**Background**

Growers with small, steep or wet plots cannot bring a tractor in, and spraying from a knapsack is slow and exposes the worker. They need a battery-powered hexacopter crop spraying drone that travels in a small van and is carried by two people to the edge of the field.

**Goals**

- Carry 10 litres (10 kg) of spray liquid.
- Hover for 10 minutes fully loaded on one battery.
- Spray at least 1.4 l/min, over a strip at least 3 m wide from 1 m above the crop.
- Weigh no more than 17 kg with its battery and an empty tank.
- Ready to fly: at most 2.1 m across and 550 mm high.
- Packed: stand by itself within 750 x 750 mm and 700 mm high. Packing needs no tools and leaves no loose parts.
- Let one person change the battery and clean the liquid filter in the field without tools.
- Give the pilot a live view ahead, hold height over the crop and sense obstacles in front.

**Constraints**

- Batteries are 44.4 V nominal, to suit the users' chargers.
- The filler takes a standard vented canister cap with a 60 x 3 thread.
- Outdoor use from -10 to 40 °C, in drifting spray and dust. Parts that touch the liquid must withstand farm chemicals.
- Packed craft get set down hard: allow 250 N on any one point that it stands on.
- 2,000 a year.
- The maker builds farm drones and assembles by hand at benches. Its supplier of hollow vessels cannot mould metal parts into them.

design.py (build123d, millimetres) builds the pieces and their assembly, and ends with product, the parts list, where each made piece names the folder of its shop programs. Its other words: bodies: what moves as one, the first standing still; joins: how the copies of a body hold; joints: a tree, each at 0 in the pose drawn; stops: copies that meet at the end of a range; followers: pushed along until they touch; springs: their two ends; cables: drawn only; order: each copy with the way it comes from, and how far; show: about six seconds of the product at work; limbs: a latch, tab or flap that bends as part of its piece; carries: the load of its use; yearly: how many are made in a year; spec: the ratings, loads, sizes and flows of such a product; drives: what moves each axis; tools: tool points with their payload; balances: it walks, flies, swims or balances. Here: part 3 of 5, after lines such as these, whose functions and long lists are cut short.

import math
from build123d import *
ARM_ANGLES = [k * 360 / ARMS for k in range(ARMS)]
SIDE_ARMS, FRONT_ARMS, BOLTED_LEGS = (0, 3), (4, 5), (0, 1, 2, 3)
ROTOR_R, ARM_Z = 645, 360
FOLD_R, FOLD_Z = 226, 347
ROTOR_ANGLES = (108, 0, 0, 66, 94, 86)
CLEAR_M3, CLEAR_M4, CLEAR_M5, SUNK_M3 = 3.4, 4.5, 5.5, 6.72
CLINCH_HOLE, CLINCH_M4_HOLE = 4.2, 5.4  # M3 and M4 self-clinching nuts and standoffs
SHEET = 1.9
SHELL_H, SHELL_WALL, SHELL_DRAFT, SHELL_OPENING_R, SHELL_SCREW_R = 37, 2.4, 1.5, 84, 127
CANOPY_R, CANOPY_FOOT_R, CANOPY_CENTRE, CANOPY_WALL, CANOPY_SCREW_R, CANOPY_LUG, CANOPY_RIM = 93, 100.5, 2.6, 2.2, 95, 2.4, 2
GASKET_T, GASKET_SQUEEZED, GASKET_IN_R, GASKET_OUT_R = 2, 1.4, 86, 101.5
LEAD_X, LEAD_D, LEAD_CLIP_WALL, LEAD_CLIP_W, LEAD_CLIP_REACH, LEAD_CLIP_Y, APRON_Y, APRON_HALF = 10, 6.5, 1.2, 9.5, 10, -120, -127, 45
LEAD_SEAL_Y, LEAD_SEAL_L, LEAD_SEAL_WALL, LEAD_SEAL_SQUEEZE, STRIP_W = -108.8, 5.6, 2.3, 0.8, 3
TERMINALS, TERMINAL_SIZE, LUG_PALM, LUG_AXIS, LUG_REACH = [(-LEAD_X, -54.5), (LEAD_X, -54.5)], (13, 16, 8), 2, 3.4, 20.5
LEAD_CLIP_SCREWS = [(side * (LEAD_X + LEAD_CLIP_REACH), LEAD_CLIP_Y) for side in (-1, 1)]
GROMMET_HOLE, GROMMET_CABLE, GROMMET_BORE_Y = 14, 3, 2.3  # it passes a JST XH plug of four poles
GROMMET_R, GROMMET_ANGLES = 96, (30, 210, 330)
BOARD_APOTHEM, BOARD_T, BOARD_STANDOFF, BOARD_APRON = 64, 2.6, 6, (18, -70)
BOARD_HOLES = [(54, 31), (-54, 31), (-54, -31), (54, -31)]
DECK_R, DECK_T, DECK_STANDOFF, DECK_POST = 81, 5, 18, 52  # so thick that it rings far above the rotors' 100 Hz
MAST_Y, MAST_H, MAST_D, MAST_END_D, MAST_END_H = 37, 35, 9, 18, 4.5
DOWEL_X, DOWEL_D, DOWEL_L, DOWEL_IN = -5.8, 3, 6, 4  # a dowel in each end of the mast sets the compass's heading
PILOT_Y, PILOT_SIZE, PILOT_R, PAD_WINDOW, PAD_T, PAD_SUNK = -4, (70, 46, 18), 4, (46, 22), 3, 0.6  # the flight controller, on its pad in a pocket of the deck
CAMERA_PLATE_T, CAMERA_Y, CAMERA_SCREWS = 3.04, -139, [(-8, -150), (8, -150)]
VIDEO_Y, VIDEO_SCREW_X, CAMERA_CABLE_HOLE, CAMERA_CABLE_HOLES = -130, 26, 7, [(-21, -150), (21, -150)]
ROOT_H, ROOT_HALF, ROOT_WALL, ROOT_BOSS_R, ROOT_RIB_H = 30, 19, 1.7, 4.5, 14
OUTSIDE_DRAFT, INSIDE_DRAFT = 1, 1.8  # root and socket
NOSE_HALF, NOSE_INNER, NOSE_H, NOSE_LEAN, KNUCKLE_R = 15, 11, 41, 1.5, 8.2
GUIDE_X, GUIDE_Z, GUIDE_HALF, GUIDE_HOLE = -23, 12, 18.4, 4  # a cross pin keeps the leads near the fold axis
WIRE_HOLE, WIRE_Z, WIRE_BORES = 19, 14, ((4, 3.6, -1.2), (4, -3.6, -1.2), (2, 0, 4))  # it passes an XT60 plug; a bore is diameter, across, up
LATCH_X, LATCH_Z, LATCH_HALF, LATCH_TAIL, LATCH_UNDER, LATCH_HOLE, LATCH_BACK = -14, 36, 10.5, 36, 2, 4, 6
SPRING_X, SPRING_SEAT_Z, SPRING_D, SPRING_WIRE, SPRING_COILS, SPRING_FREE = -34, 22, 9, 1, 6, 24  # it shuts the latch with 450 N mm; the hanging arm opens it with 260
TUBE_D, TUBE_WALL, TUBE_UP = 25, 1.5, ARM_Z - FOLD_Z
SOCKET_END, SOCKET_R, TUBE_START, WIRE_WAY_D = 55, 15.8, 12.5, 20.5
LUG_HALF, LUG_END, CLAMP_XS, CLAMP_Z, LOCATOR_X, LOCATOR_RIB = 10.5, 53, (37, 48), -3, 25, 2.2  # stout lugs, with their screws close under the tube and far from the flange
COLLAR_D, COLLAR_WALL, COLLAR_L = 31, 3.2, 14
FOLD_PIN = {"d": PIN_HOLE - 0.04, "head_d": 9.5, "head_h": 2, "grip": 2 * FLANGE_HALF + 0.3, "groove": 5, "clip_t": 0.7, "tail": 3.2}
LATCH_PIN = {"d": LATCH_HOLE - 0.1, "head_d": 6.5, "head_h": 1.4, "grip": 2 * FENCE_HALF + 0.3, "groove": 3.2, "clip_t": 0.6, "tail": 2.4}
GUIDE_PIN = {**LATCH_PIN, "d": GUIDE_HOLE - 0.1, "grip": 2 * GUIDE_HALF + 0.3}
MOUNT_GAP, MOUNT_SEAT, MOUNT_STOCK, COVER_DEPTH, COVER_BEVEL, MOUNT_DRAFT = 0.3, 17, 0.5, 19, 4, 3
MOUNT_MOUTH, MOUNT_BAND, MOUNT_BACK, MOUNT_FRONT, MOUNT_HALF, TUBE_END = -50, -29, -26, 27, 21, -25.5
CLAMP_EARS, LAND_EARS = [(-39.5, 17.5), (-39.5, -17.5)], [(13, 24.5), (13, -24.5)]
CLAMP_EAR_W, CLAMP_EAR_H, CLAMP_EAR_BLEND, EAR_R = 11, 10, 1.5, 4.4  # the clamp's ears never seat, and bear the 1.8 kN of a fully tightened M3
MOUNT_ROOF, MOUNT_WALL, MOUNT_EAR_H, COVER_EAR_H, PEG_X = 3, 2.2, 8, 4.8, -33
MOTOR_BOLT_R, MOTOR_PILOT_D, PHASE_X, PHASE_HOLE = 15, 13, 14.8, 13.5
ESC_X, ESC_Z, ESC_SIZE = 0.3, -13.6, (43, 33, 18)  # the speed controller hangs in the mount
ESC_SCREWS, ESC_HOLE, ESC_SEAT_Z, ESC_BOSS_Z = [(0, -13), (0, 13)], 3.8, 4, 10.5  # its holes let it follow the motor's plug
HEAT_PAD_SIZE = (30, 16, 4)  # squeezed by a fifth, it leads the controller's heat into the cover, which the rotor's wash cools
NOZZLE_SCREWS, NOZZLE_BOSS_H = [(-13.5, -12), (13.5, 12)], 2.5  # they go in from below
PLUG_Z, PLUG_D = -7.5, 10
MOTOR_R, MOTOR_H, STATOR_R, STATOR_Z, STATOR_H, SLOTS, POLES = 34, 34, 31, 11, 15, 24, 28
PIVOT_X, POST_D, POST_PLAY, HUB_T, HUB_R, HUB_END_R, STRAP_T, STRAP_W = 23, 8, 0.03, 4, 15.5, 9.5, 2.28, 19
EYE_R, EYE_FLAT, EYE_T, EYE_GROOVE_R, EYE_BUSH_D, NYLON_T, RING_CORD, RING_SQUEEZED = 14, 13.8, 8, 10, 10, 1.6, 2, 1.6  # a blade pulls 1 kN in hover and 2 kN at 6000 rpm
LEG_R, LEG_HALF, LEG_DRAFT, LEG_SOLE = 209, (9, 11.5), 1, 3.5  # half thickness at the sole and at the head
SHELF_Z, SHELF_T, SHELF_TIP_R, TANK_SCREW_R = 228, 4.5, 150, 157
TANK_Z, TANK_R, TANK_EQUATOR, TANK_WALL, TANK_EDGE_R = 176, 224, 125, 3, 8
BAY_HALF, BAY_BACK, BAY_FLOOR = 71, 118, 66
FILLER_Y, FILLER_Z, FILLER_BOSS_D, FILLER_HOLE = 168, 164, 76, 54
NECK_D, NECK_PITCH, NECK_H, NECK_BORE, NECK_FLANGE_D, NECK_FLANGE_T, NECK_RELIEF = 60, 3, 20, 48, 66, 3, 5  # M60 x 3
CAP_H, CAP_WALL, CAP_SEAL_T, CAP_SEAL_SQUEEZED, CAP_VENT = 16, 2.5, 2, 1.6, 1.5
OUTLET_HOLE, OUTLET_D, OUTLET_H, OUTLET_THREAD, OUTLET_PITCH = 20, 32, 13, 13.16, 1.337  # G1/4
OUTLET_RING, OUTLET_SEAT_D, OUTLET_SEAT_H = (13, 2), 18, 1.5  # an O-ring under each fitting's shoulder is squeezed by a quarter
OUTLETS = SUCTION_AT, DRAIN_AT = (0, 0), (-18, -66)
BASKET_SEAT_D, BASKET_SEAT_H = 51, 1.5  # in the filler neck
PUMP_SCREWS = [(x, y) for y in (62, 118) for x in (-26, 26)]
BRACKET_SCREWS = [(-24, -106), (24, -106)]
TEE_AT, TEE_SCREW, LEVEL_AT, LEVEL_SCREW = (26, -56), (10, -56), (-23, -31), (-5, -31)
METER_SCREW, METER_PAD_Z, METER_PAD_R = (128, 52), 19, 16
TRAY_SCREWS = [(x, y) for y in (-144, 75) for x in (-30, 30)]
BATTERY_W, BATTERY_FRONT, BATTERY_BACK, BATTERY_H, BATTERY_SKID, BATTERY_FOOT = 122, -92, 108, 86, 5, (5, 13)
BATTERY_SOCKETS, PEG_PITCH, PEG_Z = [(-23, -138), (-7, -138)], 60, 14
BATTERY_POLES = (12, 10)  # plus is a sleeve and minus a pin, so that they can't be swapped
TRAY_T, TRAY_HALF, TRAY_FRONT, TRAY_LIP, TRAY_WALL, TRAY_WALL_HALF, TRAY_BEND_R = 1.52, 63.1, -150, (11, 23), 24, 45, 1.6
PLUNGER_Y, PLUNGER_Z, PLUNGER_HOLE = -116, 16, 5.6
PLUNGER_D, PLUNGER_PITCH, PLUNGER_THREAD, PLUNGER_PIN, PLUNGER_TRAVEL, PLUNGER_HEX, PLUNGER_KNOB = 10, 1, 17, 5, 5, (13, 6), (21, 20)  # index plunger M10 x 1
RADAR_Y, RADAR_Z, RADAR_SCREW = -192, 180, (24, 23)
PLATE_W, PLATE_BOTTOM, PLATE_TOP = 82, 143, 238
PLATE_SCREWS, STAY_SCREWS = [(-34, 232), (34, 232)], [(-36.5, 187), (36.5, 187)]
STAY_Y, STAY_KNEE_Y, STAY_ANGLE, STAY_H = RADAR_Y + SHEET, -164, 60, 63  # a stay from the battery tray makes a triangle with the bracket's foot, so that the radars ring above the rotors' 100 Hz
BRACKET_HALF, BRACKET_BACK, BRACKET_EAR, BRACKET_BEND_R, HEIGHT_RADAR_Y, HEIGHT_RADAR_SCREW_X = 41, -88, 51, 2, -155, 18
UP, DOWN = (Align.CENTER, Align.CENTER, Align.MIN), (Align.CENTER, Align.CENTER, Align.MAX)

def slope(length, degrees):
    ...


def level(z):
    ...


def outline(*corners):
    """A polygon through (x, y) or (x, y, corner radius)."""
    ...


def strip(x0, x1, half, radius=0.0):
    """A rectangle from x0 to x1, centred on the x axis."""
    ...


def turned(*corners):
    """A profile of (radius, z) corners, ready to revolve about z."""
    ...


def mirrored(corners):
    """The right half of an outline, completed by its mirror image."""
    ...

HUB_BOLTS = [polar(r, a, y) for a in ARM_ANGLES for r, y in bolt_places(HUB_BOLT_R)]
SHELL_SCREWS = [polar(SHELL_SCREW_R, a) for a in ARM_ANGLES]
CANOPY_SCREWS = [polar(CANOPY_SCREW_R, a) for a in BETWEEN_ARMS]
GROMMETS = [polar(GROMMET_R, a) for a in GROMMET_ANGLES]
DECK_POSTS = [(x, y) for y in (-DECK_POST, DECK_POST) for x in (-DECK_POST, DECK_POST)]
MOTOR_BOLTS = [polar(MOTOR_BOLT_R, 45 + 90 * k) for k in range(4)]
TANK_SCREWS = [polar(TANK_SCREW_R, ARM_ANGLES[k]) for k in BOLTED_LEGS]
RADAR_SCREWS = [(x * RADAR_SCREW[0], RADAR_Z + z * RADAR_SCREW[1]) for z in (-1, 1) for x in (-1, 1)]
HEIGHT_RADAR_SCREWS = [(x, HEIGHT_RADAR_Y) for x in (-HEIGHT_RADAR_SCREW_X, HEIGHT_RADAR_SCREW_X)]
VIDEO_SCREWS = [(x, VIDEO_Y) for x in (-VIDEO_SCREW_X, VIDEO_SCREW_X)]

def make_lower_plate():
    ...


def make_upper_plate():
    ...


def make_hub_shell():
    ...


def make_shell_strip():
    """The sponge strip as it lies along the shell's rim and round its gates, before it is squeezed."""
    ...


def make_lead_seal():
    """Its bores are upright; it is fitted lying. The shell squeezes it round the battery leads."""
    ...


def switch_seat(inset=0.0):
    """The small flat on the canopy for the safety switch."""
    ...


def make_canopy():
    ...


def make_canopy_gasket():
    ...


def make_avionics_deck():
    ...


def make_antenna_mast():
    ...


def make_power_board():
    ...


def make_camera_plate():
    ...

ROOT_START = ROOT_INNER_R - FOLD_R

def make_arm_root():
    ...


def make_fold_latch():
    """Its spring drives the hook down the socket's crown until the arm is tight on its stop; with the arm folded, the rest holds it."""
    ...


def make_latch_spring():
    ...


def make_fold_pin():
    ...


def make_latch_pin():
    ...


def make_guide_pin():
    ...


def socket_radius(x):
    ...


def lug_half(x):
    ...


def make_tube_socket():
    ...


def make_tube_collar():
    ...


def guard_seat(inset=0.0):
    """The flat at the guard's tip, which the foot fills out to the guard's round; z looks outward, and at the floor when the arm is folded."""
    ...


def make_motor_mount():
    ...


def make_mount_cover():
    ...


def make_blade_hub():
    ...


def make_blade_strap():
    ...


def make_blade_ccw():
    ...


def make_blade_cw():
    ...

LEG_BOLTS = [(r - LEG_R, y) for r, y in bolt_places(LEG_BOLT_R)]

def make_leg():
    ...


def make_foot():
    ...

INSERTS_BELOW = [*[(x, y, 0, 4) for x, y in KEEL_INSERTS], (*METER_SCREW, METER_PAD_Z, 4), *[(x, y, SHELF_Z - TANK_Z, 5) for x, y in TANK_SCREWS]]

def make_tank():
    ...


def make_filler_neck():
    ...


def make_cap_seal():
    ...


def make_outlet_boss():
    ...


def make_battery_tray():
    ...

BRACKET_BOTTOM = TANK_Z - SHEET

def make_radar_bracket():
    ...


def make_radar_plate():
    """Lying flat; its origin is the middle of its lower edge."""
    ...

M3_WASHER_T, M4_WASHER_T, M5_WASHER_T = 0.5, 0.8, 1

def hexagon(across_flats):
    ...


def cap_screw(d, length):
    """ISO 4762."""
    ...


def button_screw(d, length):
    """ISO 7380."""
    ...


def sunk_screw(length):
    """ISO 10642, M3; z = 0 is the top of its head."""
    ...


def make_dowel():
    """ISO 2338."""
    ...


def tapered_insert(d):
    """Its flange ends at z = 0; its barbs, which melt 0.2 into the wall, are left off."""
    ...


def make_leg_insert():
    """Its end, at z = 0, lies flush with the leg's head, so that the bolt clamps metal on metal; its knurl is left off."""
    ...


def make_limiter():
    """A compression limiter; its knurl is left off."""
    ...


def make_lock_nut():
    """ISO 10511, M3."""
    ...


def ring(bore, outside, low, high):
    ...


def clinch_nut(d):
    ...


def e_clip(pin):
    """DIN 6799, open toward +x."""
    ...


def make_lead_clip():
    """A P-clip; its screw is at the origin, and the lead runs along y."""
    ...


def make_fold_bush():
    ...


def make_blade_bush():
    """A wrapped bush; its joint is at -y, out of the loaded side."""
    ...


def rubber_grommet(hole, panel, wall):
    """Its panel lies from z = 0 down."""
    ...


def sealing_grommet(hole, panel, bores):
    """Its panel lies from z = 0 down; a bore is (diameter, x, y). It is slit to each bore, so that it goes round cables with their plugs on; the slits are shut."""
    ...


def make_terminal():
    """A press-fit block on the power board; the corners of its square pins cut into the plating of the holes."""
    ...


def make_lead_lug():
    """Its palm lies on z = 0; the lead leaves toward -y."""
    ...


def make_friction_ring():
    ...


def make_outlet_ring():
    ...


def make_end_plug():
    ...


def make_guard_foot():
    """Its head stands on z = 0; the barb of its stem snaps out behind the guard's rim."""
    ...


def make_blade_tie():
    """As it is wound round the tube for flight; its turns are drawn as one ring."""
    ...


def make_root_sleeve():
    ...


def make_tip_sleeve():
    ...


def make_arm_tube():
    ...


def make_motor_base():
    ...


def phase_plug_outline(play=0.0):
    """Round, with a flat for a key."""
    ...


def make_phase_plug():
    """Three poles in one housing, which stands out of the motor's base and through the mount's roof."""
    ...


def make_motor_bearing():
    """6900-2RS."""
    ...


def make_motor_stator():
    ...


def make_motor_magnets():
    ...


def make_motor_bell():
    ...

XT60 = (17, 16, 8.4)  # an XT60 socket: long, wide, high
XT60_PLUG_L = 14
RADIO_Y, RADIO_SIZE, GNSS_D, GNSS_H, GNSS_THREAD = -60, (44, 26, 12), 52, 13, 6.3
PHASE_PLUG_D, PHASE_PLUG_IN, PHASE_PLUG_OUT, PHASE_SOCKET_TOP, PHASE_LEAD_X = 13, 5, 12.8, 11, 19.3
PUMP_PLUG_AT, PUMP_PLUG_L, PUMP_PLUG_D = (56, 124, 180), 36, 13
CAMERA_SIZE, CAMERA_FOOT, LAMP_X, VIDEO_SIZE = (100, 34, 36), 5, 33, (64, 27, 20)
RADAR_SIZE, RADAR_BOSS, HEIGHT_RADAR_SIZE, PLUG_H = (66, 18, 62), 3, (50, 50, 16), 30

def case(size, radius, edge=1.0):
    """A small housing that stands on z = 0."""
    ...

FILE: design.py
def make_speed_controller():
    """Its origin is the mount's. It is pushed onto the motor's plug in plain view, and then screwed on by its two lugs; its heat spreader looks down, and its leads leave toward -x."""
    with BuildPart() as unit:
        with Locations((ESC_X, 0, ESC_Z)):
            add(case(ESC_SIZE, 3.5))
        chamfer(unit.edges().group_by(Axis.Z)[0], 1)
        with Locations((PHASE_X, 0, PHASE_SOCKET_TOP)):
            Cylinder(PHASE_PLUG_D / 2 + 1.2, 9, align=DOWN)
        extrude(Pos(PHASE_X, 0, MOUNT_SEAT) * phase_plug_outline(0.02), -PHASE_PLUG_OUT - 0.5, mode=Mode.SUBTRACT)
        extrude(Pos(PHASE_X, 0, PHASE_SOCKET_TOP) * phase_plug_outline(0.7), -1.2, taper=30, mode=Mode.SUBTRACT)  # lead-in
        with BuildSketch(level(ESC_BOSS_Z)), Locations(*ESC_SCREWS):
            RectangleRounded(10, 8, 1)
        extrude(amount=-ESC_BOSS_Z)  # lugs
        with BuildSketch(level(ESC_SEAT_Z)), PolarLocations(ESC_SIZE[1] / 2, 2, 90):
            SlotOverall(13.2, 6.2)
        extrude(amount=-ESC_SIZE[2], mode=Mode.SUBTRACT)  # room for screw and key
        with Locations(*ESC_SCREWS):
            Cylinder(ESC_HOLE / 2, ESC_BOSS_Z, align=UP, mode=Mode.SUBTRACT)
    return unit.part


def make_heat_pad():
    with BuildPart() as pad:
        Box(*HEAT_PAD_SIZE, align=UP)
    return pad.part


def xt60_nose(play):
    """The keyed outline of an XT60: two corners are cut."""
    half, low, high = 6.9 + play, 1 - play, XT60[2] - 1 + play
    return Plane.YZ * outline((-half, low), (half - 2, low), (half, low + 2), (half, high - 2), (half - 2, high), (-half, high))


def make_power_socket():
    """Its mouth is at x = 0."""
    with BuildPart() as socket:
        Box(*XT60, align=(Align.MAX, Align.CENTER, Align.MIN))
        extrude(xt60_nose(0), -7.5, mode=Mode.SUBTRACT)
    return socket.part


def make_power_plug():
    with BuildPart() as plug:
        Box(XT60_PLUG_L, *XT60[1:], align=(Align.MIN, Align.CENTER, Align.MIN))
        extrude(xt60_nose(0.02), -7.3)
    return plug.part


def make_flight_controller():
    with BuildPart() as unit:
        add(case(PILOT_SIZE, PILOT_R, 1.5))
        with BuildSketch():
            RectangleRounded(*PAD_WINDOW, PILOT_R)  # a step that stands in the pad's window
        extrude(amount=-1)
        with Locations((0, 0, 9)):
            with GridLocations(PILOT_SIZE[0], 9, 2, 4):
                Box(4, 7, 4.5)  # keyed JST GH plugs
            with GridLocations(14, PILOT_SIZE[1], 3, 2):
                Box(9, 4, 4.5)
    return unit.part


def make_damping_pad():
    with BuildPart() as pad:  # firm closed-cell foam with a modulus of 0.5 MPa or more
        with BuildSketch():
            RectangleRounded(*PILOT_SIZE[:2], PILOT_R)
            RectangleRounded(*PAD_WINDOW, PILOT_R, mode=Mode.SUBTRACT)
        extrude(amount=PAD_T)
    return pad.part


def make_radio():
    with BuildPart() as unit:
        add(case(RADIO_SIZE, 2))
        with Locations((RADIO_SIZE[0] / 2 - 6, 0, RADIO_SIZE[2]), (-RADIO_SIZE[0] / 2 + 6, 0, RADIO_SIZE[2])):
            Cylinder(2, 28, align=UP)  # aerials
    return unit.part


SWITCH_THREAD, SWITCH_PITCH, SWITCH_THREAD_L, SWITCH_DEPTH, SWITCH_TAB_L, SWITCH_TRAVEL, SWITCH_PANEL, SWITCH_NUT_T = 12, 0.75, 12, 18, 5, 1.5, 2, 3


def make_switch_body():
    """Its head seats on z = 0; the sealing ring under it comes with it."""
    barrel = SWITCH_THREAD / 2
    with BuildPart() as body:
        revolve(turned((0, -SWITCH_DEPTH), (barrel - 1, -SWITCH_DEPTH), (barrel - 1, -SWITCH_THREAD_L), (barrel, -SWITCH_THREAD_L), (barrel, 0), (7, 0), (7, 0.7), (6.2, 1.5), (4.6, 1.5), (4.6, -2.6), (0, -2.6)))
        with Locations((-2.5, 0, -SWITCH_DEPTH), (2.5, 0, -SWITCH_DEPTH)):
            Box(0.5, 2.2, SWITCH_TAB_L, align=DOWN)
    return body.part


def make_switch_button():
    with BuildPart() as button:
        revolve(turned((0, -1), (4.5, -1), (4.5, 1.8, 0.25), (0, 1.8)))
    return button.part


def make_switch_nut():
    with BuildPart() as nut:
        with BuildSketch(level(-SWITCH_PANEL)):
            RegularPolygon(7, 6, major_radius=False)
            Circle(SWITCH_THREAD / 2 + 0.04, mode=Mode.SUBTRACT)
        extrude(amount=-SWITCH_NUT_T)
    return nut.part


def make_satellite_receiver():
    with BuildPart() as unit:
        revolve(turned((0, GNSS_THREAD), (2, GNSS_THREAD), (2, 0), (GNSS_D / 2, 0, 1), (GNSS_D / 2, GNSS_H - 2, 4), (0, GNSS_H)))
        with Locations((DOWEL_X, 0)):
            Cylinder(DOWEL_D / 2 + 0.05, 3, align=UP, mode=Mode.SUBTRACT)
    return unit.part


CAMERA_AXIS = CAMERA_FOOT + CAMERA_SIZE[2] / 2


def make_camera():
    """It stands on z = 0 and looks toward -y."""
    wide, deep, high = CAMERA_SIZE
    face = Plane((0, -deep / 2, CAMERA_AXIS), x_dir=(1, 0, 0), z_dir=(0, -1, 0))
    with BuildPart() as camera:
        with BuildSketch(face):
            SlotOverall(wide, high)
            Polygon((-26, 12), (26, 12), (19, high / 2 + 4), (-19, high / 2 + 4), align=None)
        extrude(amount=-deep)
        chamfer(camera.edges().group_by(Axis.Y)[0], 1.5)
        Box(30, deep - 2, CAMERA_FOOT + 1, align=UP)
        with BuildSketch(face):
            with Locations((-LAMP_X, 0), (0, 0), (LAMP_X, 0)):
                Circle(9.5)
        extrude(amount=-3, mode=Mode.SUBTRACT)
        with Locations(*[(x, y - CAMERA_Y) for x, y in CAMERA_SCREWS]):
            Cylinder(1.5, 6.5, align=UP, mode=Mode.SUBTRACT)
    return camera.part


def lens(radius, high):
    with BuildPart() as glass:
        revolve(turned((0, 0), (9.5, 0), (9.5, 2), (radius, 2), (radius - 1, high - 0.5, 3), (0, high)) if radius < 9.5 else turned((0, 0), (9.5, 0), (9.5, high - 1, 1), (0, high)))
    return glass.part


def make_video_transmitter():
    """It hangs from z = 0."""
    with BuildPart() as unit:
        Box(*VIDEO_SIZE, align=DOWN)
        fillet(unit.edges().filter_by(Axis.Y), 2)
        with Locations(*[(x, 0) for x, _ in VIDEO_SCREWS]):
            Cylinder(1.5, 6.5, align=DOWN, mode=Mode.SUBTRACT)
    return unit.part


def make_front_radar():
    """Its back lies on z = 0; its plug points to -y."""
    wide, deep, high = RADAR_SIZE
    with BuildPart() as radar:
        add(case((wide, high, deep), 8, 4))
        extrude(outline(*mirrored([(9, -high / 2 - RADAR_BOSS, 2), (15, -high / 2 + 1), (15, -high / 2 + 6)])), deep - 2.5)  # the boss for the plug
        revolve(Pos(0, -high / 2, deep / 2 - 1) * outline((0, 1), (4, 1), (4, -3), (5.5, -3), (5.5, -14), (2.5, -22), (0, -22)), Axis((0, 0, deep / 2 - 1), (0, 1, 0)))
        with Locations(*[(x, z - RADAR_Z) for x, z in RADAR_SCREWS]):
            Cylinder(1.5, 7.5, align=UP, mode=Mode.SUBTRACT)
    return radar.part


def make_height_radar():
    with BuildPart() as radar:
        add(case(HEIGHT_RADAR_SIZE, 7, 4))
        with Locations(*[(x, 0) for x, _ in HEIGHT_RADAR_SCREWS]):
            Cylinder(1.5, 7.5, align=UP, mode=Mode.SUBTRACT)
    return radar.part


def make_level_sensor():
    """It hangs from z = 0."""
    lug = LEVEL_SCREW[0] - LEVEL_AT[0]
    with BuildPart() as sensor:
        revolve(turned((0, 0), (11, 0), (11, -7, 2), (0, -7)))
        extrude(strip(0, lug + 6, 6, 3), -LUG_T)
        with Locations((lug, 0)):
            Cylinder(CLEAR_M4 / 2, LUG_T, align=DOWN, mode=Mode.SUBTRACT)
    return sensor.part


def make_battery():
    half, (sole, top), plunger = BATTERY_W / 2, BATTERY_FOOT, PLUNGER_Z - TRAY_T
    with BuildPart() as battery:
        extrude(level(BATTERY_SKID) * outline(*mirrored([(half, BATTERY_FRONT, 6), (half, BATTERY_BACK, 6)])), BATTERY_H)
        fillet(battery.edges().filter_by(Plane.XY), 3)
        with Locations((-half + 6, 0), (half - 6, 0)):
            add(extrude(outline((-3, BATTERY_FRONT + 6), (3, BATTERY_FRONT + 6), (3, BATTERY_BACK - 14), (0, BATTERY_BACK - 5), (-3, BATTERY_BACK - 14)), BATTERY_SKID, mode=Mode.PRIVATE))  # skids
        extrude(level(sole) * outline((-34, TRAY_FRONT, 5), (2, TRAY_FRONT, 5), (2, PLUNGER_Y - 13, 5), (-10, PLUNGER_Y - 13), (-10, BATTERY_FRONT + 10), (-34, BATTERY_FRONT + 10)), top - sole)  # the foot, with the two sockets
        extrude(Plane.YZ.offset(half - PLUNGER_THREAD) * outline((PLUNGER_Y - 9, sole, 4), (BATTERY_FRONT + 10, sole), (BATTERY_FRONT + 10, plunger + 20), (PLUNGER_Y - 9, plunger + 9, 6)), PLUNGER_THREAD)  # the plunger's lug
        grip = [(50, BATTERY_FRONT + 1), (50, BATTERY_FRONT - 38, 14), (-50, BATTERY_FRONT - 38, 14), (-50, BATTERY_FRONT + 1), (-43, BATTERY_FRONT + 1), (-43, BATTERY_FRONT - 30, 7), (43, BATTERY_FRONT - 30, 7), (43, BATTERY_FRONT + 1)]
        extrude(level(BATTERY_H - 30) * outline(*reversed(grip)), 14)  # the handle
        with Locations(*[Location((x, BATTERY_BACK, PEG_Z - TRAY_T), (-90, 0, 0)) for x in (-PEG_PITCH / 2, PEG_PITCH / 2)]):
            add(revolve(turned((0, 0), (3.2, 0), (3.2, 2.5), (1.2, 7), (0, 7)), mode=Mode.PRIVATE))  # pointed pegs
        for socket, pole in zip(BATTERY_SOCKETS, BATTERY_POLES):
            with Locations((*socket, top)):
                Cylinder(pole / 2, 7.3, align=DOWN, mode=Mode.SUBTRACT)
        with Locations((half, PLUNGER_Y, plunger)):
            Cylinder(PLUNGER_D / 2, PLUNGER_THREAD, rotation=(0, -90, 0), align=UP, mode=Mode.SUBTRACT)
    return battery.part


def make_plunger_body():
    """Its hexagon seats on z = 0; thread and pin point to -z."""
    with BuildPart() as body:
        Cylinder(PLUNGER_D / 2, PLUNGER_THREAD, align=DOWN)
        chamfer(body.edges().group_by(Axis.Z)[0], 0.6 * PLUNGER_PITCH)
        extrude(hexagon(PLUNGER_HEX[0]), PLUNGER_HEX[1])
        Cylinder(PLUNGER_PIN / 2 + 0.03, 4 * PLUNGER_THREAD, mode=Mode.SUBTRACT)
    return body.part


def make_plunger_pin():
    pin, tip, low, knob, high = PLUNGER_PIN / 2, -PLUNGER_THREAD - PLUNGER_TRAVEL, PLUNGER_HEX[1] + 0.3, PLUNGER_KNOB[0] / 2, PLUNGER_KNOB[1]
    with BuildPart() as plunger:
        revolve(turned((0, tip), (pin - 0.4, tip), (pin, tip + 0.4), (pin, low), (0.6 * knob, low), (0.6 * knob, low + 0.4 * high, 4), (knob, low + 0.6 * high, 1.5), (knob, low + high, 5), (0, low + high)))
    return plunger.part


def battery_plug(pole):
    with BuildPart() as plug:
        revolve(turned((0, -7), (pole / 2 - 0.5, -7), (pole / 2, -6.5), (pole / 2, 0), (6.5, 0), (7.2, 3), (7.2, 19), (4.2, PLUG_H), (0, PLUG_H)))
    return plug.part


# ---------------------------------------------------------------- liquid

FILTER_AXIS, FILTER_REACH, FILTER_THREAD_L, SUCTION_D, SUCTION_START, HOSE_D = 22, 32, 11, 12, 16, 8
FILTER_HEX, FILTER_HEX_H = 19, 10  # it takes a plain open-end spanner, and covers the O-ring
BOWL_D, BOWL_PITCH, BOWL_RIM, BOWL_THREAD_L, BOWL_END, SCREEN_R = 30, 1.5, 31.5, 7, 57, 10
BASKET_DEPTH, DRAIN_L, DRAIN_THREAD_L, DRAIN_BORE, DRAIN_BALL, DRAIN_H = 60, 46, 11, 8, 11.2, 27
PUMP_Y, PUMP_AXIS, PUMP_FOOT, PUMP_INLET, PUMP_OUTLET = 90, -OUTLET_H - FILTER_AXIS, 3, -50, (38, -12)
SUCTION_L = PUMP_Y + PUMP_INLET + 14 - SUCTION_START
METER_X, METER_AXIS, METER_REACH, TEE_AXIS, TEE_REACH, LUG_T = 24, -15, 32, -10, 22, 3
NOZZLE_INLET, NOZZLE_FLANGE, NOZZLE_STEM, NOZZLE_L, HOSE_CLIP_R, HOSE_OFFSET = (-31, -11), 3.5, -34, 59, (370, 480), 18.2


def bore_along(radius, start, end):
    """A round bar from one point to another."""
    way = Vector(*end) - Vector(*start)
    return Solid.make_cylinder(radius, way.length, Plane(start, z_dir=way))


def make_filler_cap():
    """Open side down."""
    inner, outer = NECK_D / 2, NECK_D / 2 + CAP_WALL
    with BuildPart() as cap:
        revolve(turned((inner + 0.8, 0), (outer + 0.5, 0), (outer, CAP_H, 2.5), (0, CAP_H), (0, CAP_H - CAP_WALL), (inner, CAP_H - CAP_WALL), (inner, 0.8)))
        with PolarLocations(outer + 0.1, 18):
            Cone(2, 1.5, CAP_H - 4, align=UP)  # grip ribs
        Cylinder(CAP_VENT / 2, CAP_H, align=UP, mode=Mode.SUBTRACT)
    return cap.part


def make_filler_basket():
    """It hangs by its rim, at z = 0, in the filler neck."""
    rim, top, low = BASKET_SEAT_D / 2 - 0.2, NECK_BORE / 2 - 0.5, NECK_BORE / 2 - 3.5
    with BuildPart() as basket:
        revolve(turned((0, -BASKET_DEPTH), (low, -BASKET_DEPTH), (top, -BASKET_SEAT_H), (rim, -BASKET_SEAT_H), (rim, 0), (top - 1, 0), (low - 1, 1 - BASKET_DEPTH), (0, 1 - BASKET_DEPTH)))
        with PolarLocations(top - 2, 6), Locations((0, 0, 3 - BASKET_DEPTH)):
            Box(12, 17, BASKET_DEPTH - 11, align=UP, mode=Mode.SUBTRACT)  # windows for the mesh
    return basket.part


def make_filter_stud():
    """The suction filter is built along +z from the outlet boss, and hangs upside down."""
    with BuildPart() as stud:  # G1/4
        extrude(hexagon(FILTER_HEX), FILTER_HEX_H)
        revolve(turned((0, -FILTER_THREAD_L), (OUTLET_THREAD / 2 - 0.8, -FILTER_THREAD_L), (OUTLET_THREAD / 2, 0.8 - FILTER_THREAD_L), (OUTLET_THREAD / 2, 0), (5.2, 0), (5.2, FILTER_HEX_H + 4), (0, FILTER_HEX_H + 4)))
        Cylinder(4.2, 40, mode=Mode.SUBTRACT)
    return stud.part


def make_filter_head():
    """The liquid runs down its middle into the screen, and out of the ring round it to the port."""
    thread_r, skirt, ring_top = BOWL_D / 2, BOWL_RIM + BOWL_THREAD_L, FILTER_AXIS - 5
    with BuildPart() as head:
        revolve(turned((5.2, FILTER_HEX_H), (10.5, FILTER_HEX_H), (thread_r + 2, FILTER_HEX_H + 5.5, 3), (thread_r + 2, BOWL_RIM), (thread_r, BOWL_RIM), (thread_r, skirt), (thread_r - 1.5, skirt), (thread_r - 1.5, ring_top), (SCREEN_R, ring_top),
                       (SCREEN_R, BOWL_RIM), (SCREEN_R - 1, BOWL_RIM), (SCREEN_R - 1, BOWL_RIM + 3), (SCREEN_R - 2.5, BOWL_RIM + 3), (4.2, ring_top), (4.2, FILTER_HEX_H + 4), (5.2, FILTER_HEX_H + 4)))
        add([bore_along(9, (thread_r - 1.5, 0, FILTER_AXIS), (FILTER_REACH - 3, 0, FILTER_AXIS)), bore_along(7.5, (thread_r, 0, FILTER_AXIS), (FILTER_REACH, 0, FILTER_AXIS))])
        add([bore_along(4, (SCREEN_R + 0.5, 0, FILTER_AXIS), (FILTER_REACH, 0, FILTER_AXIS)), bore_along(SUCTION_D / 2, (SUCTION_START, 0, FILTER_AXIS), (FILTER_REACH, 0, FILTER_AXIS))], mode=Mode.SUBTRACT)
    return head.part


def make_filter_screen():
    with BuildPart() as screen:
        add(ring(2 * SCREEN_R - 2, 2 * SCREEN_R, BOWL_RIM, BOWL_END - 2))
        with PolarLocations(SCREEN_R, 4), Locations((0, 0, BOWL_RIM + 4)):
            Box(8, 11.5, BOWL_END - BOWL_RIM - 8, align=UP, mode=Mode.SUBTRACT)  # windows for the mesh
    return screen.part


def make_filter_bowl():
    """It unscrews by hand; its seal comes with it."""
    inner, outer = BOWL_D / 2, BOWL_D / 2 + 2
    with BuildPart() as bowl:
        revolve(turned((inner, BOWL_RIM), (outer, BOWL_RIM), (outer, BOWL_END, 4), (0, BOWL_END), (0, BOWL_END - 2), (inner, BOWL_END - 2, 2)))
        with PolarLocations(outer, 12), Locations((0, 0, BOWL_RIM + 2)):
            Cone(1.5, 1, 14, align=UP)  # grip ribs
    return bowl.part


def make_drain_valve():
    """The ball's centre is the origin; the male thread points to +z and the stem to -x."""
    end, thread_r, shoulder = DRAIN_L / 2, OUTLET_THREAD / 2, DRAIN_L / 2 - DRAIN_THREAD_L
    with BuildPart() as valve:  # G1/4
        revolve(turned((0, -end), (9.5, -end), (9.5, shoulder), (thread_r, shoulder), (thread_r, end - 0.8), (thread_r - 0.8, end), (0, end)))
        extrude(level(shoulder) * hexagon(20), -5)
        extrude(level(-end) * hexagon(20), DRAIN_THREAD_L + 2)
        add(bore_along(5, (0, 0, 0), (10.3 - DRAIN_H, 0, 0)))
        add([bore_along(DRAIN_BORE / 2, (0, 0, -end), (0, 0, end)), bore_along(thread_r, (0, 0, -end), (0, 0, -shoulder)), bore_along(2.55, (0, 0, 0), (-DRAIN_H, 0, 0))], mode=Mode.SUBTRACT)
        Sphere(DRAIN_BALL / 2 + 0.02, mode=Mode.SUBTRACT)
    return valve.part


def make_drain_handle():
    """Ball, stem and handle, shut."""
    with BuildPart() as handle:
        Sphere(DRAIN_BALL / 2)
        add(bore_along(2.5, (0, 0, 0), (-DRAIN_H, 0, 0)))
        Cylinder(DRAIN_BORE / 2, DRAIN_L, rotation=(90, 0, 0), mode=Mode.SUBTRACT)
        with BuildSketch(Plane.YZ.offset(-DRAIN_H)):
            Circle(5)
            SlotOverall(24, 5.5)
        extrude(amount=10)
    return handle.part


def make_pump_body():
    """It hangs from z = 0; the inlet points to -y and the outlet to +x."""
    def at(y, x=0.0):
        return (x, y, PUMP_AXIS)

    out_x, out_y = PUMP_OUTLET
    with BuildPart() as pump:
        with Locations((0, -34, -PUMP_FOOT + 1)):
            Box(42, 44, 19.5 - PUMP_AXIS, align=(Align.CENTER, Align.MIN, Align.MAX))  # valve head and diaphragm
        fillet(pump.edges().filter_by(Axis.Y), 5)
        extrude(outline(*mirrored([(32, -35, 5), (32, 35, 5)])), -PUMP_FOOT)
        Box(10, 68, -PUMP_AXIS - 16.5, align=DOWN)
        for radius, start, end in ((20, at(0), at(40)), (9.5, at(PUMP_INLET), at(0)), (7.5, at(out_y), at(out_y, out_x)), (14, at(40), at(60))):  # crank case, ports, stator
            add(bore_along(radius, start, end))
        for radius, start, end in ((SUCTION_D / 2, at(PUMP_INLET), at(PUMP_INLET + 14)), (4, at(PUMP_INLET), at(-24)), (14, at(-26), at(-6)), (HOSE_D / 2, at(out_y), at(out_y, out_x)), (3, at(8), at(60)), (9, at(10), at(20))):
            add(bore_along(radius, start, end), mode=Mode.SUBTRACT)
        with Locations(*[(x, y - PUMP_Y) for x, y in PUMP_SCREWS]):
            Cylinder(CLEAR_M5 / 2, PUMP_FOOT, align=DOWN, mode=Mode.SUBTRACT)
    return pump.part


def make_pump_rotor():
    """The motor's bell, the shaft and the eccentric that works the diaphragm."""
    with BuildPart() as rotor:
        revolve(outline((0, 8.2), (2.97, 8.2), (2.97, 60.1), (6, 60.1), (6, 61), (14.4, 61), (14.4, 41), (18, 41), (18, 64, 2), (0, 64)), Axis.Y)
        add(bore_along(6, (1.5, 10.1, 0), (1.5, 19.9, 0)))
    return rotor.part


def make_flow_meter():
    """Its lug is at the origin; the liquid runs along y."""
    ends = [(METER_X, y, METER_AXIS) for y in (-METER_REACH, METER_REACH)]
    with BuildPart() as meter:
        with Locations((METER_X, 0)):
            Cylinder(17, 28, align=DOWN)
        fillet(meter.edges().group_by(Axis.Z)[0], 4)
        extrude(strip(-7, METER_X, 7, 4), -LUG_T)
        add(bore_along(7, *ends))
        add(bore_along(HOSE_D / 2, *ends), mode=Mode.SUBTRACT)
        Cylinder(CLEAR_M4 / 2, LUG_T, align=DOWN, mode=Mode.SUBTRACT)
    return meter.part


def make_hose_tee():
    lug = TEE_SCREW[0] - TEE_AT[0]
    run, branch = [(0, y, TEE_AXIS) for y in (-TEE_REACH, TEE_REACH)], [(0, 0, TEE_AXIS), (0, 0, TEE_AXIS - TEE_REACH)]
    with BuildPart() as tee:
        extrude(strip(lug - 6, 5, 6, 3), -LUG_T)
        add([bore_along(7.5, *run), bore_along(7, *branch)])
        add([bore_along(HOSE_D / 2 + 0.1, *run), bore_along(HOSE_D / 2, *branch)], mode=Mode.SUBTRACT)
        with Locations((lug, 0)):
            Cylinder(CLEAR_M4 / 2, LUG_T, align=DOWN, mode=Mode.SUBTRACT)
    return tee.part


def make_nozzle_body():
    """It hangs from z = 0; the hose comes from -x."""
    x, z = NOZZLE_INLET
    with BuildPart() as nozzle:
        with BuildSketch():
            Circle(14.5)
            SlotCenterPoint((0, 0), NOZZLE_SCREWS[1], 9)
            with Locations(*NOZZLE_SCREWS):
                Circle(CLEAR_M3 / 2, mode=Mode.SUBTRACT)
        extrude(amount=-NOZZLE_FLANGE)
        revolve(turned((0, -NOZZLE_FLANGE), (13.6, -NOZZLE_FLANGE), (13, z - 4), (9, NOZZLE_STEM + 3), (9, NOZZLE_STEM - 10), (0, NOZZLE_STEM - 10)))
        add(bore_along(6, (0, 0, z), (x, 0, z)))
        add(bore_along(HOSE_D / 2, (0, 0, z), (x, 0, z)), mode=Mode.SUBTRACT)
        add(bore_along(5, (0, 0, z + 5), (0, 0, NOZZLE_STEM - 10)), mode=Mode.SUBTRACT)
    return nozzle.part


def make_nozzle_nut():
    with BuildPart() as nut:
        extrude(hexagon(14), 8)
        Cylinder(6, 8, align=UP, mode=Mode.SUBTRACT)
    return nut.part


def make_nozzle_cap():
    """The cap with its flat-fan tip; z = 0 is its rim."""
    tip = -NOZZLE_L - NOZZLE_STEM
    with BuildPart() as cap:
        revolve(turned((9, 0), (12.5, 0), (12, -10), (10, -12), (9.3, tip + 1, 6), (0.6, tip), (0.6, tip + 2), (4, tip + 6), (5, -10), (9, -10)))
        with PolarLocations(12.5, 8):
            Cone(1.2, 2, 10, align=DOWN)  # grip ribs
        with Locations((0, 0, tip)):
            Box(20, 1.4, 1.5, align=UP, mode=Mode.SUBTRACT)  # the slit spreads the fan across the line of flight
    return cap.part


def make_hose_clip():
    """It snaps onto the tube; its jaws are drawn as they lie free."""
    with BuildPart() as clip:
        with BuildSketch():
            Circle(TUBE_D / 2 + 1.2)
            with Locations((0, HOSE_OFFSET)):
                Circle(HOSE_D / 2 + 1.6)
                Circle(HOSE_D / 2 + 0.4, mode=Mode.SUBTRACT)
            Circle(TUBE_D / 2 - 0.15, mode=Mode.SUBTRACT)
            Rectangle(0.8 * TUBE_D, TUBE_D, align=(Align.CENTER, Align.MAX), mode=Mode.SUBTRACT)
        extrude(amount=2.5, both=True)
    return clip.part


# ---------------------------------------------------------------- places

LOWER_Z, UPPER_Z, SHELL_TOP = FOLD_Z - SHEET, FOLD_Z + ROOT_H, FOLD_Z + SHELL_H
CANOPY_Z, BOARD_Z, DECK_Z = SHELL_TOP + GASKET_SQUEEZED, LOWER_Z + BOARD_STANDOFF, UPPER_Z + DECK_STANDOFF
BOARD_TOP, DECK_TOP, CAMERA_Z = BOARD_Z + BOARD_T, DECK_Z + DECK_T, SHELL_TOP + CAMERA_PLATE_T
TRAY_Z = TANK_Z + BAY_FLOOR
BATTERY_Z = TRAY_Z + TRAY_T
FLIP, TO_FRONT, TO_BACK, OUTWARD = Rot(180, 0, 0), Rot(90, 0, 0), Rot(-90, 0, 0), Rot(0, 90, 0)  # where a piece's +z points: down, -y, +y, +x

RAYS = [Rot(0, 0, angle) for angle in ARM_ANGLES]
FOLDS = [ray * Pos(FOLD_R, 0, FOLD_Z) for ray in RAYS]
LEGS = [ray * Pos(LEG_R, 0, 0) for ray in RAYS]
TIPS = [ray * Pos(ROTOR_R, 0, ARM_Z) for ray in RAYS]
MOTORS = [tip * Pos(0, 0, MOUNT_SEAT) for tip in TIPS]
GUARD_FEET = [tip * guard_seat().location for tip in TIPS]
BELLS = [motor * Rot(0, 0, turn - angle) for motor, turn, angle in zip(MOTORS, ROTOR_ANGLES, ARM_ANGLES)]
HUBS = [bell * Pos(0, 0, MOTOR_H) for bell in BELLS]
POSTS = [[hub * Rot(0, 0, turn) * Pos(PIVOT_X, 0, 0) for turn in (0, 180)] for hub in HUBS]
ALL_POSTS = [post for pair in POSTS for post in pair]
NOZZLES = [TIPS[k] * Pos(0, 0, -COVER_DEPTH) for k in SIDE_ARMS]
SWITCH = Pos(0, 0, CANOPY_Z) * switch_seat().location
CAMERA = Pos(0, CAMERA_Y, CAMERA_Z)
CAMERA_FACE = CAMERA * Pos(0, -CAMERA_SIZE[1] / 2 + 3, CAMERA_AXIS) * TO_FRONT
FILTER = Pos(*SUCTION_AT, TANK_Z - OUTLET_H) * Rot(0, 0, 90) * FLIP
DRAIN = Pos(*DRAIN_AT, TANK_Z - OUTLET_H + DRAIN_THREAD_L - DRAIN_L / 2)
PLUNGER = Pos(BATTERY_W / 2 - PLUNGER_THREAD, PLUNGER_Y, TRAY_Z + PLUNGER_Z) * Rot(0, -90, 0)
PAD_Z, LUG_Z, SOCKET_Z = DECK_TOP - PAD_SUNK, BOARD_TOP + TERMINAL_SIZE[2], BATTERY_Z + BATTERY_FOOT[1]
WIRE_WALL = ROOT_WALL + slope(WIRE_Z, INSIDE_DRAFT - OUTSIDE_DRAFT)  # the root's end wall, at its grommet
WIRE_SEAT = Plane((ROOT_START + slope(WIRE_Z, OUTSIDE_DRAFT), 0, WIRE_Z), x_dir=(0, -1, 0), z_dir=(-1, 0, 0)).location
CAP_Z = TANK_Z + FILLER_Z + NECK_H + CAP_SEAL_SQUEEZED + CAP_WALL - CAP_H


def point(place, x=0.0, y=0.0, z=0.0):
    return [round(v, 3) for v in (place * Pos(x, y, z)).position]


def way(place, x=0.0, y=0.0, z=0.0):
    return [round(b - a, 4) for a, b in zip(place.position, (place * Pos(x, y, z)).position)]


def copies(name, count, k=0):
    """The names of the k-th set of `count` copies."""
    return [f"{name}-{k * count + n + 1}" for n in range(count)]


def one(name, k=0):
    return f"{name}-{k + 1}"


def blades(k):
    """Rotors turn anticlockwise and clockwise in turn."""
    return copies("Blade CW" if k % 2 else "Blade CCW", 2, k // 2)


if __name__ == "__main__":
    root, latch, spring, latch_pin, bush, fold_pin = make_arm_root(), make_fold_latch(), make_latch_spring(), make_latch_pin(), make_fold_bush(), make_fold_pin()
    socket, collar, tube, mount, cover, end_plug = make_tube_socket(), make_tube_collar(), make_arm_tube(), make_motor_mount(), make_mount_cover(), make_end_plug()
    base, phase_plug, bearing, stator, magnets, bell = make_motor_base(), make_phase_plug(), make_motor_bearing(), make_motor_stator(), make_motor_magnets(), make_motor_bell()
    guide_pin, root_sleeve, tip_sleeve, heat_pad, limiter, outlet_ring = make_guide_pin(), make_root_sleeve(), make_tip_sleeve(), make_heat_pad(), make_limiter(), make_outlet_ring()
    guard_foot, blade_tie = make_guard_foot(), make_blade_tie()
    hub, strap, blade_ccw, blade_cw, leg, foot = make_blade_hub(), make_blade_strap(), make_blade_ccw(), make_blade_cw(), make_leg(), make_foot()
    esc, power_socket, power_plug, terminal, lead_lug, lead_clip = make_speed_controller(), make_power_socket(), make_power_plug(), make_terminal(), make_lead_lug(), make_lead_clip()

    nozzle, nozzle_nut, nozzle_cap, hose_clip, lamp, outlet_boss = make_nozzle_body(), make_nozzle_nut(), make_nozzle_cap(), make_hose_clip(), lens(9.5, 3.5), make_outlet_boss()
    m3x6, m3x8, m3x8_sunk, m3x12, m3x16, m3x16_button = button_screw(3, 6), button_screw(3, 8), sunk_screw(8), cap_screw(3, 12), cap_screw(3, 16), button_screw(3, 16)
    m3x12_button, m3x25, m3_washer = button_screw(3, 12), cap_screw(3, 25), ring(3.2, 7, 0, M3_WASHER_T)
    m4x8, m4x10, m4x12, m4x40, m4x40_cap, m5x8, m5x12 = button_screw(4, 8), button_screw(4, 10), button_screw(4, 12), button_screw(4, 40), cap_screw(4, 40), button_screw(5, 8), button_screw(5, 12)
    m3_nut, m3_clinch, m4_clinch, dowel = make_lock_nut(), clinch_nut(3), clinch_nut(4), make_dowel()
    fold_clip, latch_clip, m4_washer, m5_washer = e_clip(FOLD_PIN), e_clip(LATCH_PIN), ring(4.3, 9, 0, M4_WASHER_T), ring(5.3, 10, 0, M5_WASHER_T)
    board_standoff, deck_standoff = ring(3, CLINCH_HOLE, 0, BOARD_STANDOFF), ring(3, CLINCH_HOLE, 0, DECK_STANDOFF)
    m4_insert, m5_insert, leg_insert = tapered_insert(4), tapered_insert(5), make_leg_insert()
    nylon_washer, blade_bush, friction_ring = ring(8.4, 16, 0, NYLON_T), make_blade_bush(), make_friction_ring()
    grommet, root_grommet = sealing_grommet(GROMMET_HOLE, SHEET, [(GROMMET_CABLE, 0, y) for y in (-GROMMET_BORE_Y, GROMMET_BORE_Y)]), sealing_grommet(WIRE_HOLE, WIRE_WALL, WIRE_BORES)
    small_grommet = rubber_grommet(CAMERA_CABLE_HOLE, CAMERA_PLATE_T, 1.5)
    assembly = Compound(children=[
        Pos(0, 0, TANK_Z) * make_tank(),  # Tank-1
        *[place * leg for place in LEGS],  # Leg
        *[place * foot for place in LEGS],  # Foot
        *[Pos(x, y, SHELF_Z) * FLIP * m5_insert for x, y in TANK_SCREWS],  # Insert M5
        *[Pos(x, y, SHELF_Z - SHELF_T) * limiter for x, y in TANK_SCREWS],  # Shelf bush
        *[Pos(x, y, SHELF_Z - SHELF_T) * FLIP * m5_washer for x, y in TANK_SCREWS],  # Tank washer
        *[Pos(x, y, SHELF_Z - SHELF_T - M5_WASHER_T) * FLIP * m5x12 for x, y in TANK_SCREWS],  # Tank screw, nylon patch
        *[Pos(x, y, TANK_Z + z) * FLIP * m4_insert for x, y, z, size in INSERTS_BELOW if size == 4],  # Insert M4
        *[Pos(x, y, TRAY_Z) * m4_insert for x, y in TRAY_SCREWS],  # Insert M4
        Pos(0, FILLER_Y, TANK_Z + FILLER_Z) * make_filler_neck(),  # Filler neck-1
        Pos(0, FILLER_Y, CAP_Z) * make_filler_cap(),  # Filler cap-1
        Pos(0, FILLER_Y, CAP_Z + CAP_H - CAP_WALL - CAP_SEAL_T) * make_cap_seal(),  # Cap seal-1
        Pos(0, FILLER_Y, TANK_Z + FILLER_Z + NECK_H) * make_filler_basket(),  # Filler basket-1
        *[Pos(x, y, TANK_Z) * outlet_boss for x, y in OUTLETS],  # Outlet boss
        *[Pos(x, y, TANK_Z - OUTLET_H + OUTLET_SEAT_H / 2) * outlet_ring for x, y in OUTLETS],  # Outlet ring
        DRAIN * make_drain_valve(),  # Drain valve-1
        DRAIN * make_drain_handle(),  # Drain handle-1
        FILTER * make_filter_stud(),  # Filter stud-1
        FILTER * make_filter_head(),  # Filter head-1
        FILTER * make_filter_screen(),  # Filter screen-1
        FILTER * make_filter_bowl(),  # Filter bowl-1
        Pos(0, SUCTION_START, TANK_Z + PUMP_AXIS) * TO_BACK * ring(SUCTION_D - 4, SUCTION_D, 0, SUCTION_L),  # Suction hose-1
        Pos(0, PUMP_Y, TANK_Z) * make_pump_body(),  # Pump body-1
        Pos(0, PUMP_Y, TANK_Z + PUMP_AXIS) * make_pump_rotor(),  # Pump rotor-1
        Pos(PUMP_PLUG_AT) * OUTWARD * ring(GROMMET_CABLE, PUMP_PLUG_D, 0, PUMP_PLUG_L),  # Pump plug-1
        *[Pos(x, y, TANK_Z - PUMP_FOOT) * FLIP * m4x10 for x, y in PUMP_SCREWS],  # Pump screw, nylon patch
        Pos(*METER_SCREW, TANK_Z + METER_PAD_Z) * make_flow_meter(),  # Flow meter-1
        Pos(*TEE_AT, TANK_Z) * make_hose_tee(),  # Hose tee-1
        *[Pos(x, y, TANK_Z + z - LUG_T) * FLIP * m4x10 for x, y, z in ((*METER_SCREW, METER_PAD_Z), (*TEE_SCREW, 0), (*LEVEL_SCREW, 0))],  # Lug screw, nylon patch
        Pos(*LEVEL_AT, TANK_Z) * make_level_sensor(),  # Level sensor-1
        Pos(0, RADAR_Y, BRACKET_BOTTOM) * make_radar_bracket(),  # Radar bracket-1
        *[Pos(x, y, BRACKET_BOTTOM) * FLIP * m4x8 for x, y in BRACKET_SCREWS],  # Bracket screw, nylon patch
        *[Pos(x, RADAR_Y + SHEET, z) * TO_BACK * m3_clinch for x, z in PLATE_SCREWS],  # Bracket nut
        Pos(0, RADAR_Y, PLATE_BOTTOM) * TO_FRONT * make_radar_plate(),  # Radar plate-1
        *[Pos(x, RADAR_Y - SHEET, z) * TO_FRONT * m3x6 for x, z in PLATE_SCREWS],  # Plate screw, nylon patch
        Pos(0, RADAR_Y - SHEET, RADAR_Z) * TO_FRONT * make_front_radar(),  # Front radar-1
        *[Pos(x, RADAR_Y, z) * TO_BACK * m3x8 for x, z in RADAR_SCREWS],  # Radar screw, nylon patch
        Pos(0, HEIGHT_RADAR_Y, BRACKET_BOTTOM) * FLIP * make_height_radar(),  # Height radar-1
        *[Pos(x, y, TANK_Z) * m3x8 for x, y in HEIGHT_RADAR_SCREWS],  # Height radar screw, nylon patch
        Pos(0, 0, TRAY_Z) * make_battery_tray(),  # Battery tray-1
        *[Pos(x, y, BATTERY_Z) * m4_washer for x, y in TRAY_SCREWS],  # Tray washer
        *[Pos(x, y, BATTERY_Z + M4_WASHER_T) * m4x8 for x, y in TRAY_SCREWS],  # Tray screw, nylon patch
        *[Pos(x, RADAR_Y - SHEET, z) * TO_FRONT * m3x12_button for x, z in STAY_SCREWS],  # Stay screw
        *[Pos(x, STAY_Y + TRAY_T, z) * TO_BACK * m3_washer for x, z in STAY_SCREWS],  # Stay washer
        *[Pos(x, STAY_Y + TRAY_T + M3_WASHER_T, z) * TO_BACK * m3_nut for x, z in STAY_SCREWS],  # Stay nut
        Pos(0, 0, BATTERY_Z) * make_battery(),  # Battery-1
        PLUNGER * make_plunger_body(),  # Plunger body-1
        PLUNGER * make_plunger_pin(),  # Plunger pin-1
        Pos(*BATTERY_SOCKETS[0], SOCKET_Z) * battery_plug(BATTERY_POLES[0]),  # Plus plug-1
        Pos(*BATTERY_SOCKETS[1], SOCKET_Z) * battery_plug(BATTERY_POLES[1]),  # Minus plug-1

        Pos(0, 0, LOWER_Z) * make_lower_plate(),  # Lower plate-1
        *[Pos(x, y, FOLD_Z) * Rot(0, 0, angle) * grommet for (x, y), angle in zip(GROMMETS, GROMMET_ANGLES)],  # Grommet
        *[Pos(x, y, LOWER_Z) * board_standoff for x, y in BOARD_HOLES],  # Board standoff
        Pos(0, 0, BOARD_Z) * make_power_board(),  # Power board-1
        *[Pos(x, y, BOARD_TOP) * m3x8 for x, y in BOARD_HOLES],  # Board screw, nylon patch
        *[ray * Pos(BOARD_APOTHEM, 0, BOARD_TOP) * power_socket for ray in RAYS],  # Power socket
        *[ray * Pos(BOARD_APOTHEM, 0, BOARD_TOP) * power_plug for ray in RAYS],  # Power plug
        *[Pos(x, y, BOARD_TOP) * terminal for x, y in TERMINALS],  # Terminal
        *[Pos(x, y, LUG_Z) * lead_lug for x, y in TERMINALS],  # Lead lug
        *[Pos(x, y, LUG_Z + LUG_PALM) * m5x8 for x, y in TERMINALS],  # Terminal screw, nylon patch
        Pos(0, LEAD_SEAL_Y, FOLD_Z) * TO_FRONT * make_lead_seal(),  # Lead seal-1
        *[fold * root for fold in FOLDS],  # Arm root
        *[fold * WIRE_SEAT * root_grommet for fold in FOLDS],  # Root grommet
        Pos(0, 0, UPPER_Z) * make_upper_plate(),  # Upper plate-1
        *[Pos(x, y, UPPER_Z) * FLIP * m3_clinch for x, y in CANOPY_SCREWS],  # Canopy nut
        *[Pos(x, y, UPPER_Z + SHEET) * m4x40 for x, y in HUB_BOLTS],  # Hub bolt, nylon patch
        *[Pos(x, y, LOWER_Z) * FLIP * m4_clinch for x, y in HUB_BOLTS + LEAD_CLIP_SCREWS],  # Hub nut
        *[Pos(x, y, FOLD_Z) * Rot(0, 0, turn) * lead_clip for (x, y), turn in zip(LEAD_CLIP_SCREWS, (0, 180))],  # Lead clip
        *[Pos(x, y, FOLD_Z + 2 * LEAD_CLIP_WALL) * m4x8 for x, y in LEAD_CLIP_SCREWS],  # Clip screw, nylon patch
        *[place * Pos(x, y, UPPER_Z) * m4x40_cap for place in LEGS for x, y in LEG_BOLTS],  # Leg bolt, nylon patch
        *[place * Pos(x, y, FOLD_Z) * leg_insert for place in LEGS for x, y in LEG_BOLTS],  # Leg insert
        *[Pos(x, y, UPPER_Z) * deck_standoff for x, y in DECK_POSTS],  # Deck standoff
        Pos(0, 0, DECK_Z) * make_avionics_deck(),  # Avionics deck-1
        *[Pos(x, y, DECK_TOP) * m3x12_button for x, y in DECK_POSTS],  # Deck screw, nylon patch
        Pos(0, PILOT_Y, PAD_Z) * make_damping_pad(),  # Damping pad-1
        Pos(0, PILOT_Y, PAD_Z + PAD_T) * make_flight_controller(),  # Flight controller-1
        Pos(0, RADIO_Y, DECK_TOP) * make_radio(),  # Radio-1
        Pos(0, MAST_Y, DECK_TOP) * make_antenna_mast(),  # Antenna mast-1
        *[Pos(DOWEL_X, MAST_Y, DECK_TOP + z) * dowel for z in (DOWEL_IN - DOWEL_L, MAST_H - DOWEL_IN)],  # Mast dowel
        Pos(0, MAST_Y, DECK_Z) * FLIP * cap_screw(4, 45),  # Mast screw, nylon patch-1
        Pos(0, MAST_Y, DECK_TOP + MAST_H) * make_satellite_receiver(),  # Satellite receiver-1
        Pos(0, 0, FOLD_Z) * make_hub_shell(),  # Hub shell-1
        Pos(0, 0, FOLD_Z) * make_shell_strip(),  # Shell strip-1
        *[Pos(x, y, CAMERA_Z if k in FRONT_ARMS else SHELL_TOP) * m3x16_button for k, (x, y) in enumerate(SHELL_SCREWS)],  # Shell screw, nylon patch
        Pos(0, 0, SHELL_TOP) * make_canopy_gasket(),  # Canopy gasket-1
        Pos(0, 0, CANOPY_Z) * make_canopy(),  # Canopy-1
        *[Pos(x, y, CANOPY_Z + CANOPY_LUG) * m3x16 for x, y in CANOPY_SCREWS],  # Canopy screw, nylon patch
        SWITCH * make_switch_body(),  # Safety switch-1
        SWITCH * make_switch_button(),  # Switch button-1
        SWITCH * Pos(0, 0, SWITCH_PANEL - CANOPY_WALL) * make_switch_nut(),  # Switch nut-1
        Pos(0, 0, SHELL_TOP) * make_camera_plate(),  # Camera plate-1
        *[Pos(x, y, CAMERA_Z) * small_grommet for x, y in CAMERA_CABLE_HOLES],  # Small grommet
        CAMERA * make_camera(),  # Camera-1
        CAMERA_FACE * lens(7, 6),  # Camera lens-1
        *[CAMERA_FACE * Pos(x, 0, 0) * lamp for x in (-LAMP_X, LAMP_X)],  # Camera lamp
        *[Pos(x, y, SHELL_TOP) * FLIP * m3x8 for x, y in CAMERA_SCREWS],  # Camera screw, nylon patch
        Pos(0, VIDEO_Y, SHELL_TOP) * make_video_transmitter(),  # Video transmitter-1
        *[Pos(x, y, CAMERA_Z) * m3x8 for x, y in VIDEO_SCREWS],  # Transmitter screw, nylon patch

        *[fold * Pos(0, y * NOSE_HALF, 0) * turn * bush for fold in FOLDS for y, turn in ((-1, TO_FRONT), (1, TO_BACK))],  # Fold bush
        *[fold * Pos(LATCH_X, 0, LATCH_Z) * latch for fold in FOLDS],  # Fold latch
        *[fold * Pos(LATCH_X, -LATCH_PIN["grip"] / 2, LATCH_Z) * TO_FRONT * latch_pin for fold in FOLDS],  # Latch pin
        *[fold * Pos(LATCH_X, LATCH_PIN["grip"] / 2 + 0.02, LATCH_Z) * TO_BACK * Rot(0, 0, 90) * latch_clip for fold in FOLDS],  # Latch clip
        *[fold * Pos(SPRING_X, 0, SPRING_SEAT_Z) * spring for fold in FOLDS],  # Latch spring
        *[fold * Pos(GUIDE_X, -GUIDE_PIN["grip"] / 2, GUIDE_Z) * TO_FRONT * guide_pin for fold in FOLDS],  # Guide pin
        *[fold * Pos(GUIDE_X, GUIDE_PIN["grip"] / 2 + 0.02, GUIDE_Z) * TO_BACK * Rot(0, 0, 90) * latch_clip for fold in FOLDS],  # Guide clip
        *[fold * Pos(0, -FOLD_PIN["grip"] / 2, 0) * TO_FRONT * fold_pin for fold in FOLDS],  # Fold pin
        *[fold * Pos(0, FOLD_PIN["grip"] / 2 + 0.02, 0) * TO_BACK * fold_clip for fold in FOLDS],  # Pin clip
        *[fold * socket for fold in FOLDS],  # Tube socket
        *[fold * Pos(x, -lug_half(x), CLAMP_Z) * TO_FRONT * m3x25 for fold in FOLDS for x in CLAMP_XS],  # Clamp screw
        *[fold * Pos(x, lug_half(x), CLAMP_Z) * TO_BACK * m3_nut for fold in FOLDS for x in CLAMP_XS],  # Clamp nut
        *[fold * Pos(LOCATOR_X, socket_radius(LOCATOR_X) + LOCATOR_RIB, TUBE_UP) * TO_BACK * m3x8 for fold in FOLDS],  # Locating screw, nylon patch
        *[fold * Pos(SOCKET_END, 0, TUBE_UP) * OUTWARD * collar for fold in FOLDS],  # Tube collar
        *[fold * Pos(SOCKET_END + COLLAR_L + 1, 0, TUBE_UP) * OUTWARD * blade_tie for fold in FOLDS],  # Blade tie
        *[fold * Pos(TUBE_START, 0, TUBE_UP) * tube for fold in FOLDS],  # Arm tube
        *[fold * Pos(TUBE_START, 0, TUBE_UP) * root_sleeve for fold in FOLDS],  # Root sleeve
        *[tip * Pos(TUBE_END, 0, 0) * TO_FRONT * Rot(0, 0, 180) * tip_sleeve for tip in TIPS],  # Tip sleeve
        *[tip * mount for tip in TIPS],  # Motor mount
        *[place * guard_foot for place in GUARD_FEET],  # Guard foot
        *[tip * FLIP * cover for tip in TIPS],  # Mount cover
        *[tip * esc for tip in TIPS],  # Speed controller
        *[tip * Pos(x, y, ESC_SEAT_Z) * FLIP * m3x12 for tip in TIPS for x, y in ESC_SCREWS],  # Controller screw, thread lock
        *[tip * Pos(0, 0, MOUNT_WALL - COVER_DEPTH) * heat_pad for tip in TIPS],  # Heat pad
        *[tip * FLIP * Pos(x, y, MOUNT_GAP + COVER_EAR_H) * m3x12 for tip in TIPS for x, y in LAND_EARS],  # Cover screw, thread lock
        *[tip * FLIP * Pos(x, y, MOUNT_GAP + CLAMP_EAR_H) * m3x16 for tip in TIPS for x, y in CLAMP_EARS],  # Saddle screw, thread lock
        *[tip * Pos(MOUNT_FRONT - slope(-PLUG_Z - MOUNT_GAP, MOUNT_DRAFT), 0, PLUG_Z) * Rot(0, 90 + MOUNT_DRAFT, 0) * end_plug for tip in TIPS],  # End plug
        *[motor * Pos(x, y, -MOUNT_ROOF) * FLIP * m4x8 for motor in MOTORS for x, y in MOTOR_BOLTS],  # Motor screw, thread lock
        *[motor * Pos(PHASE_X, 0) * phase_plug for motor in MOTORS],  # Phase plug
        *[motor * base for motor in MOTORS],  # Motor base
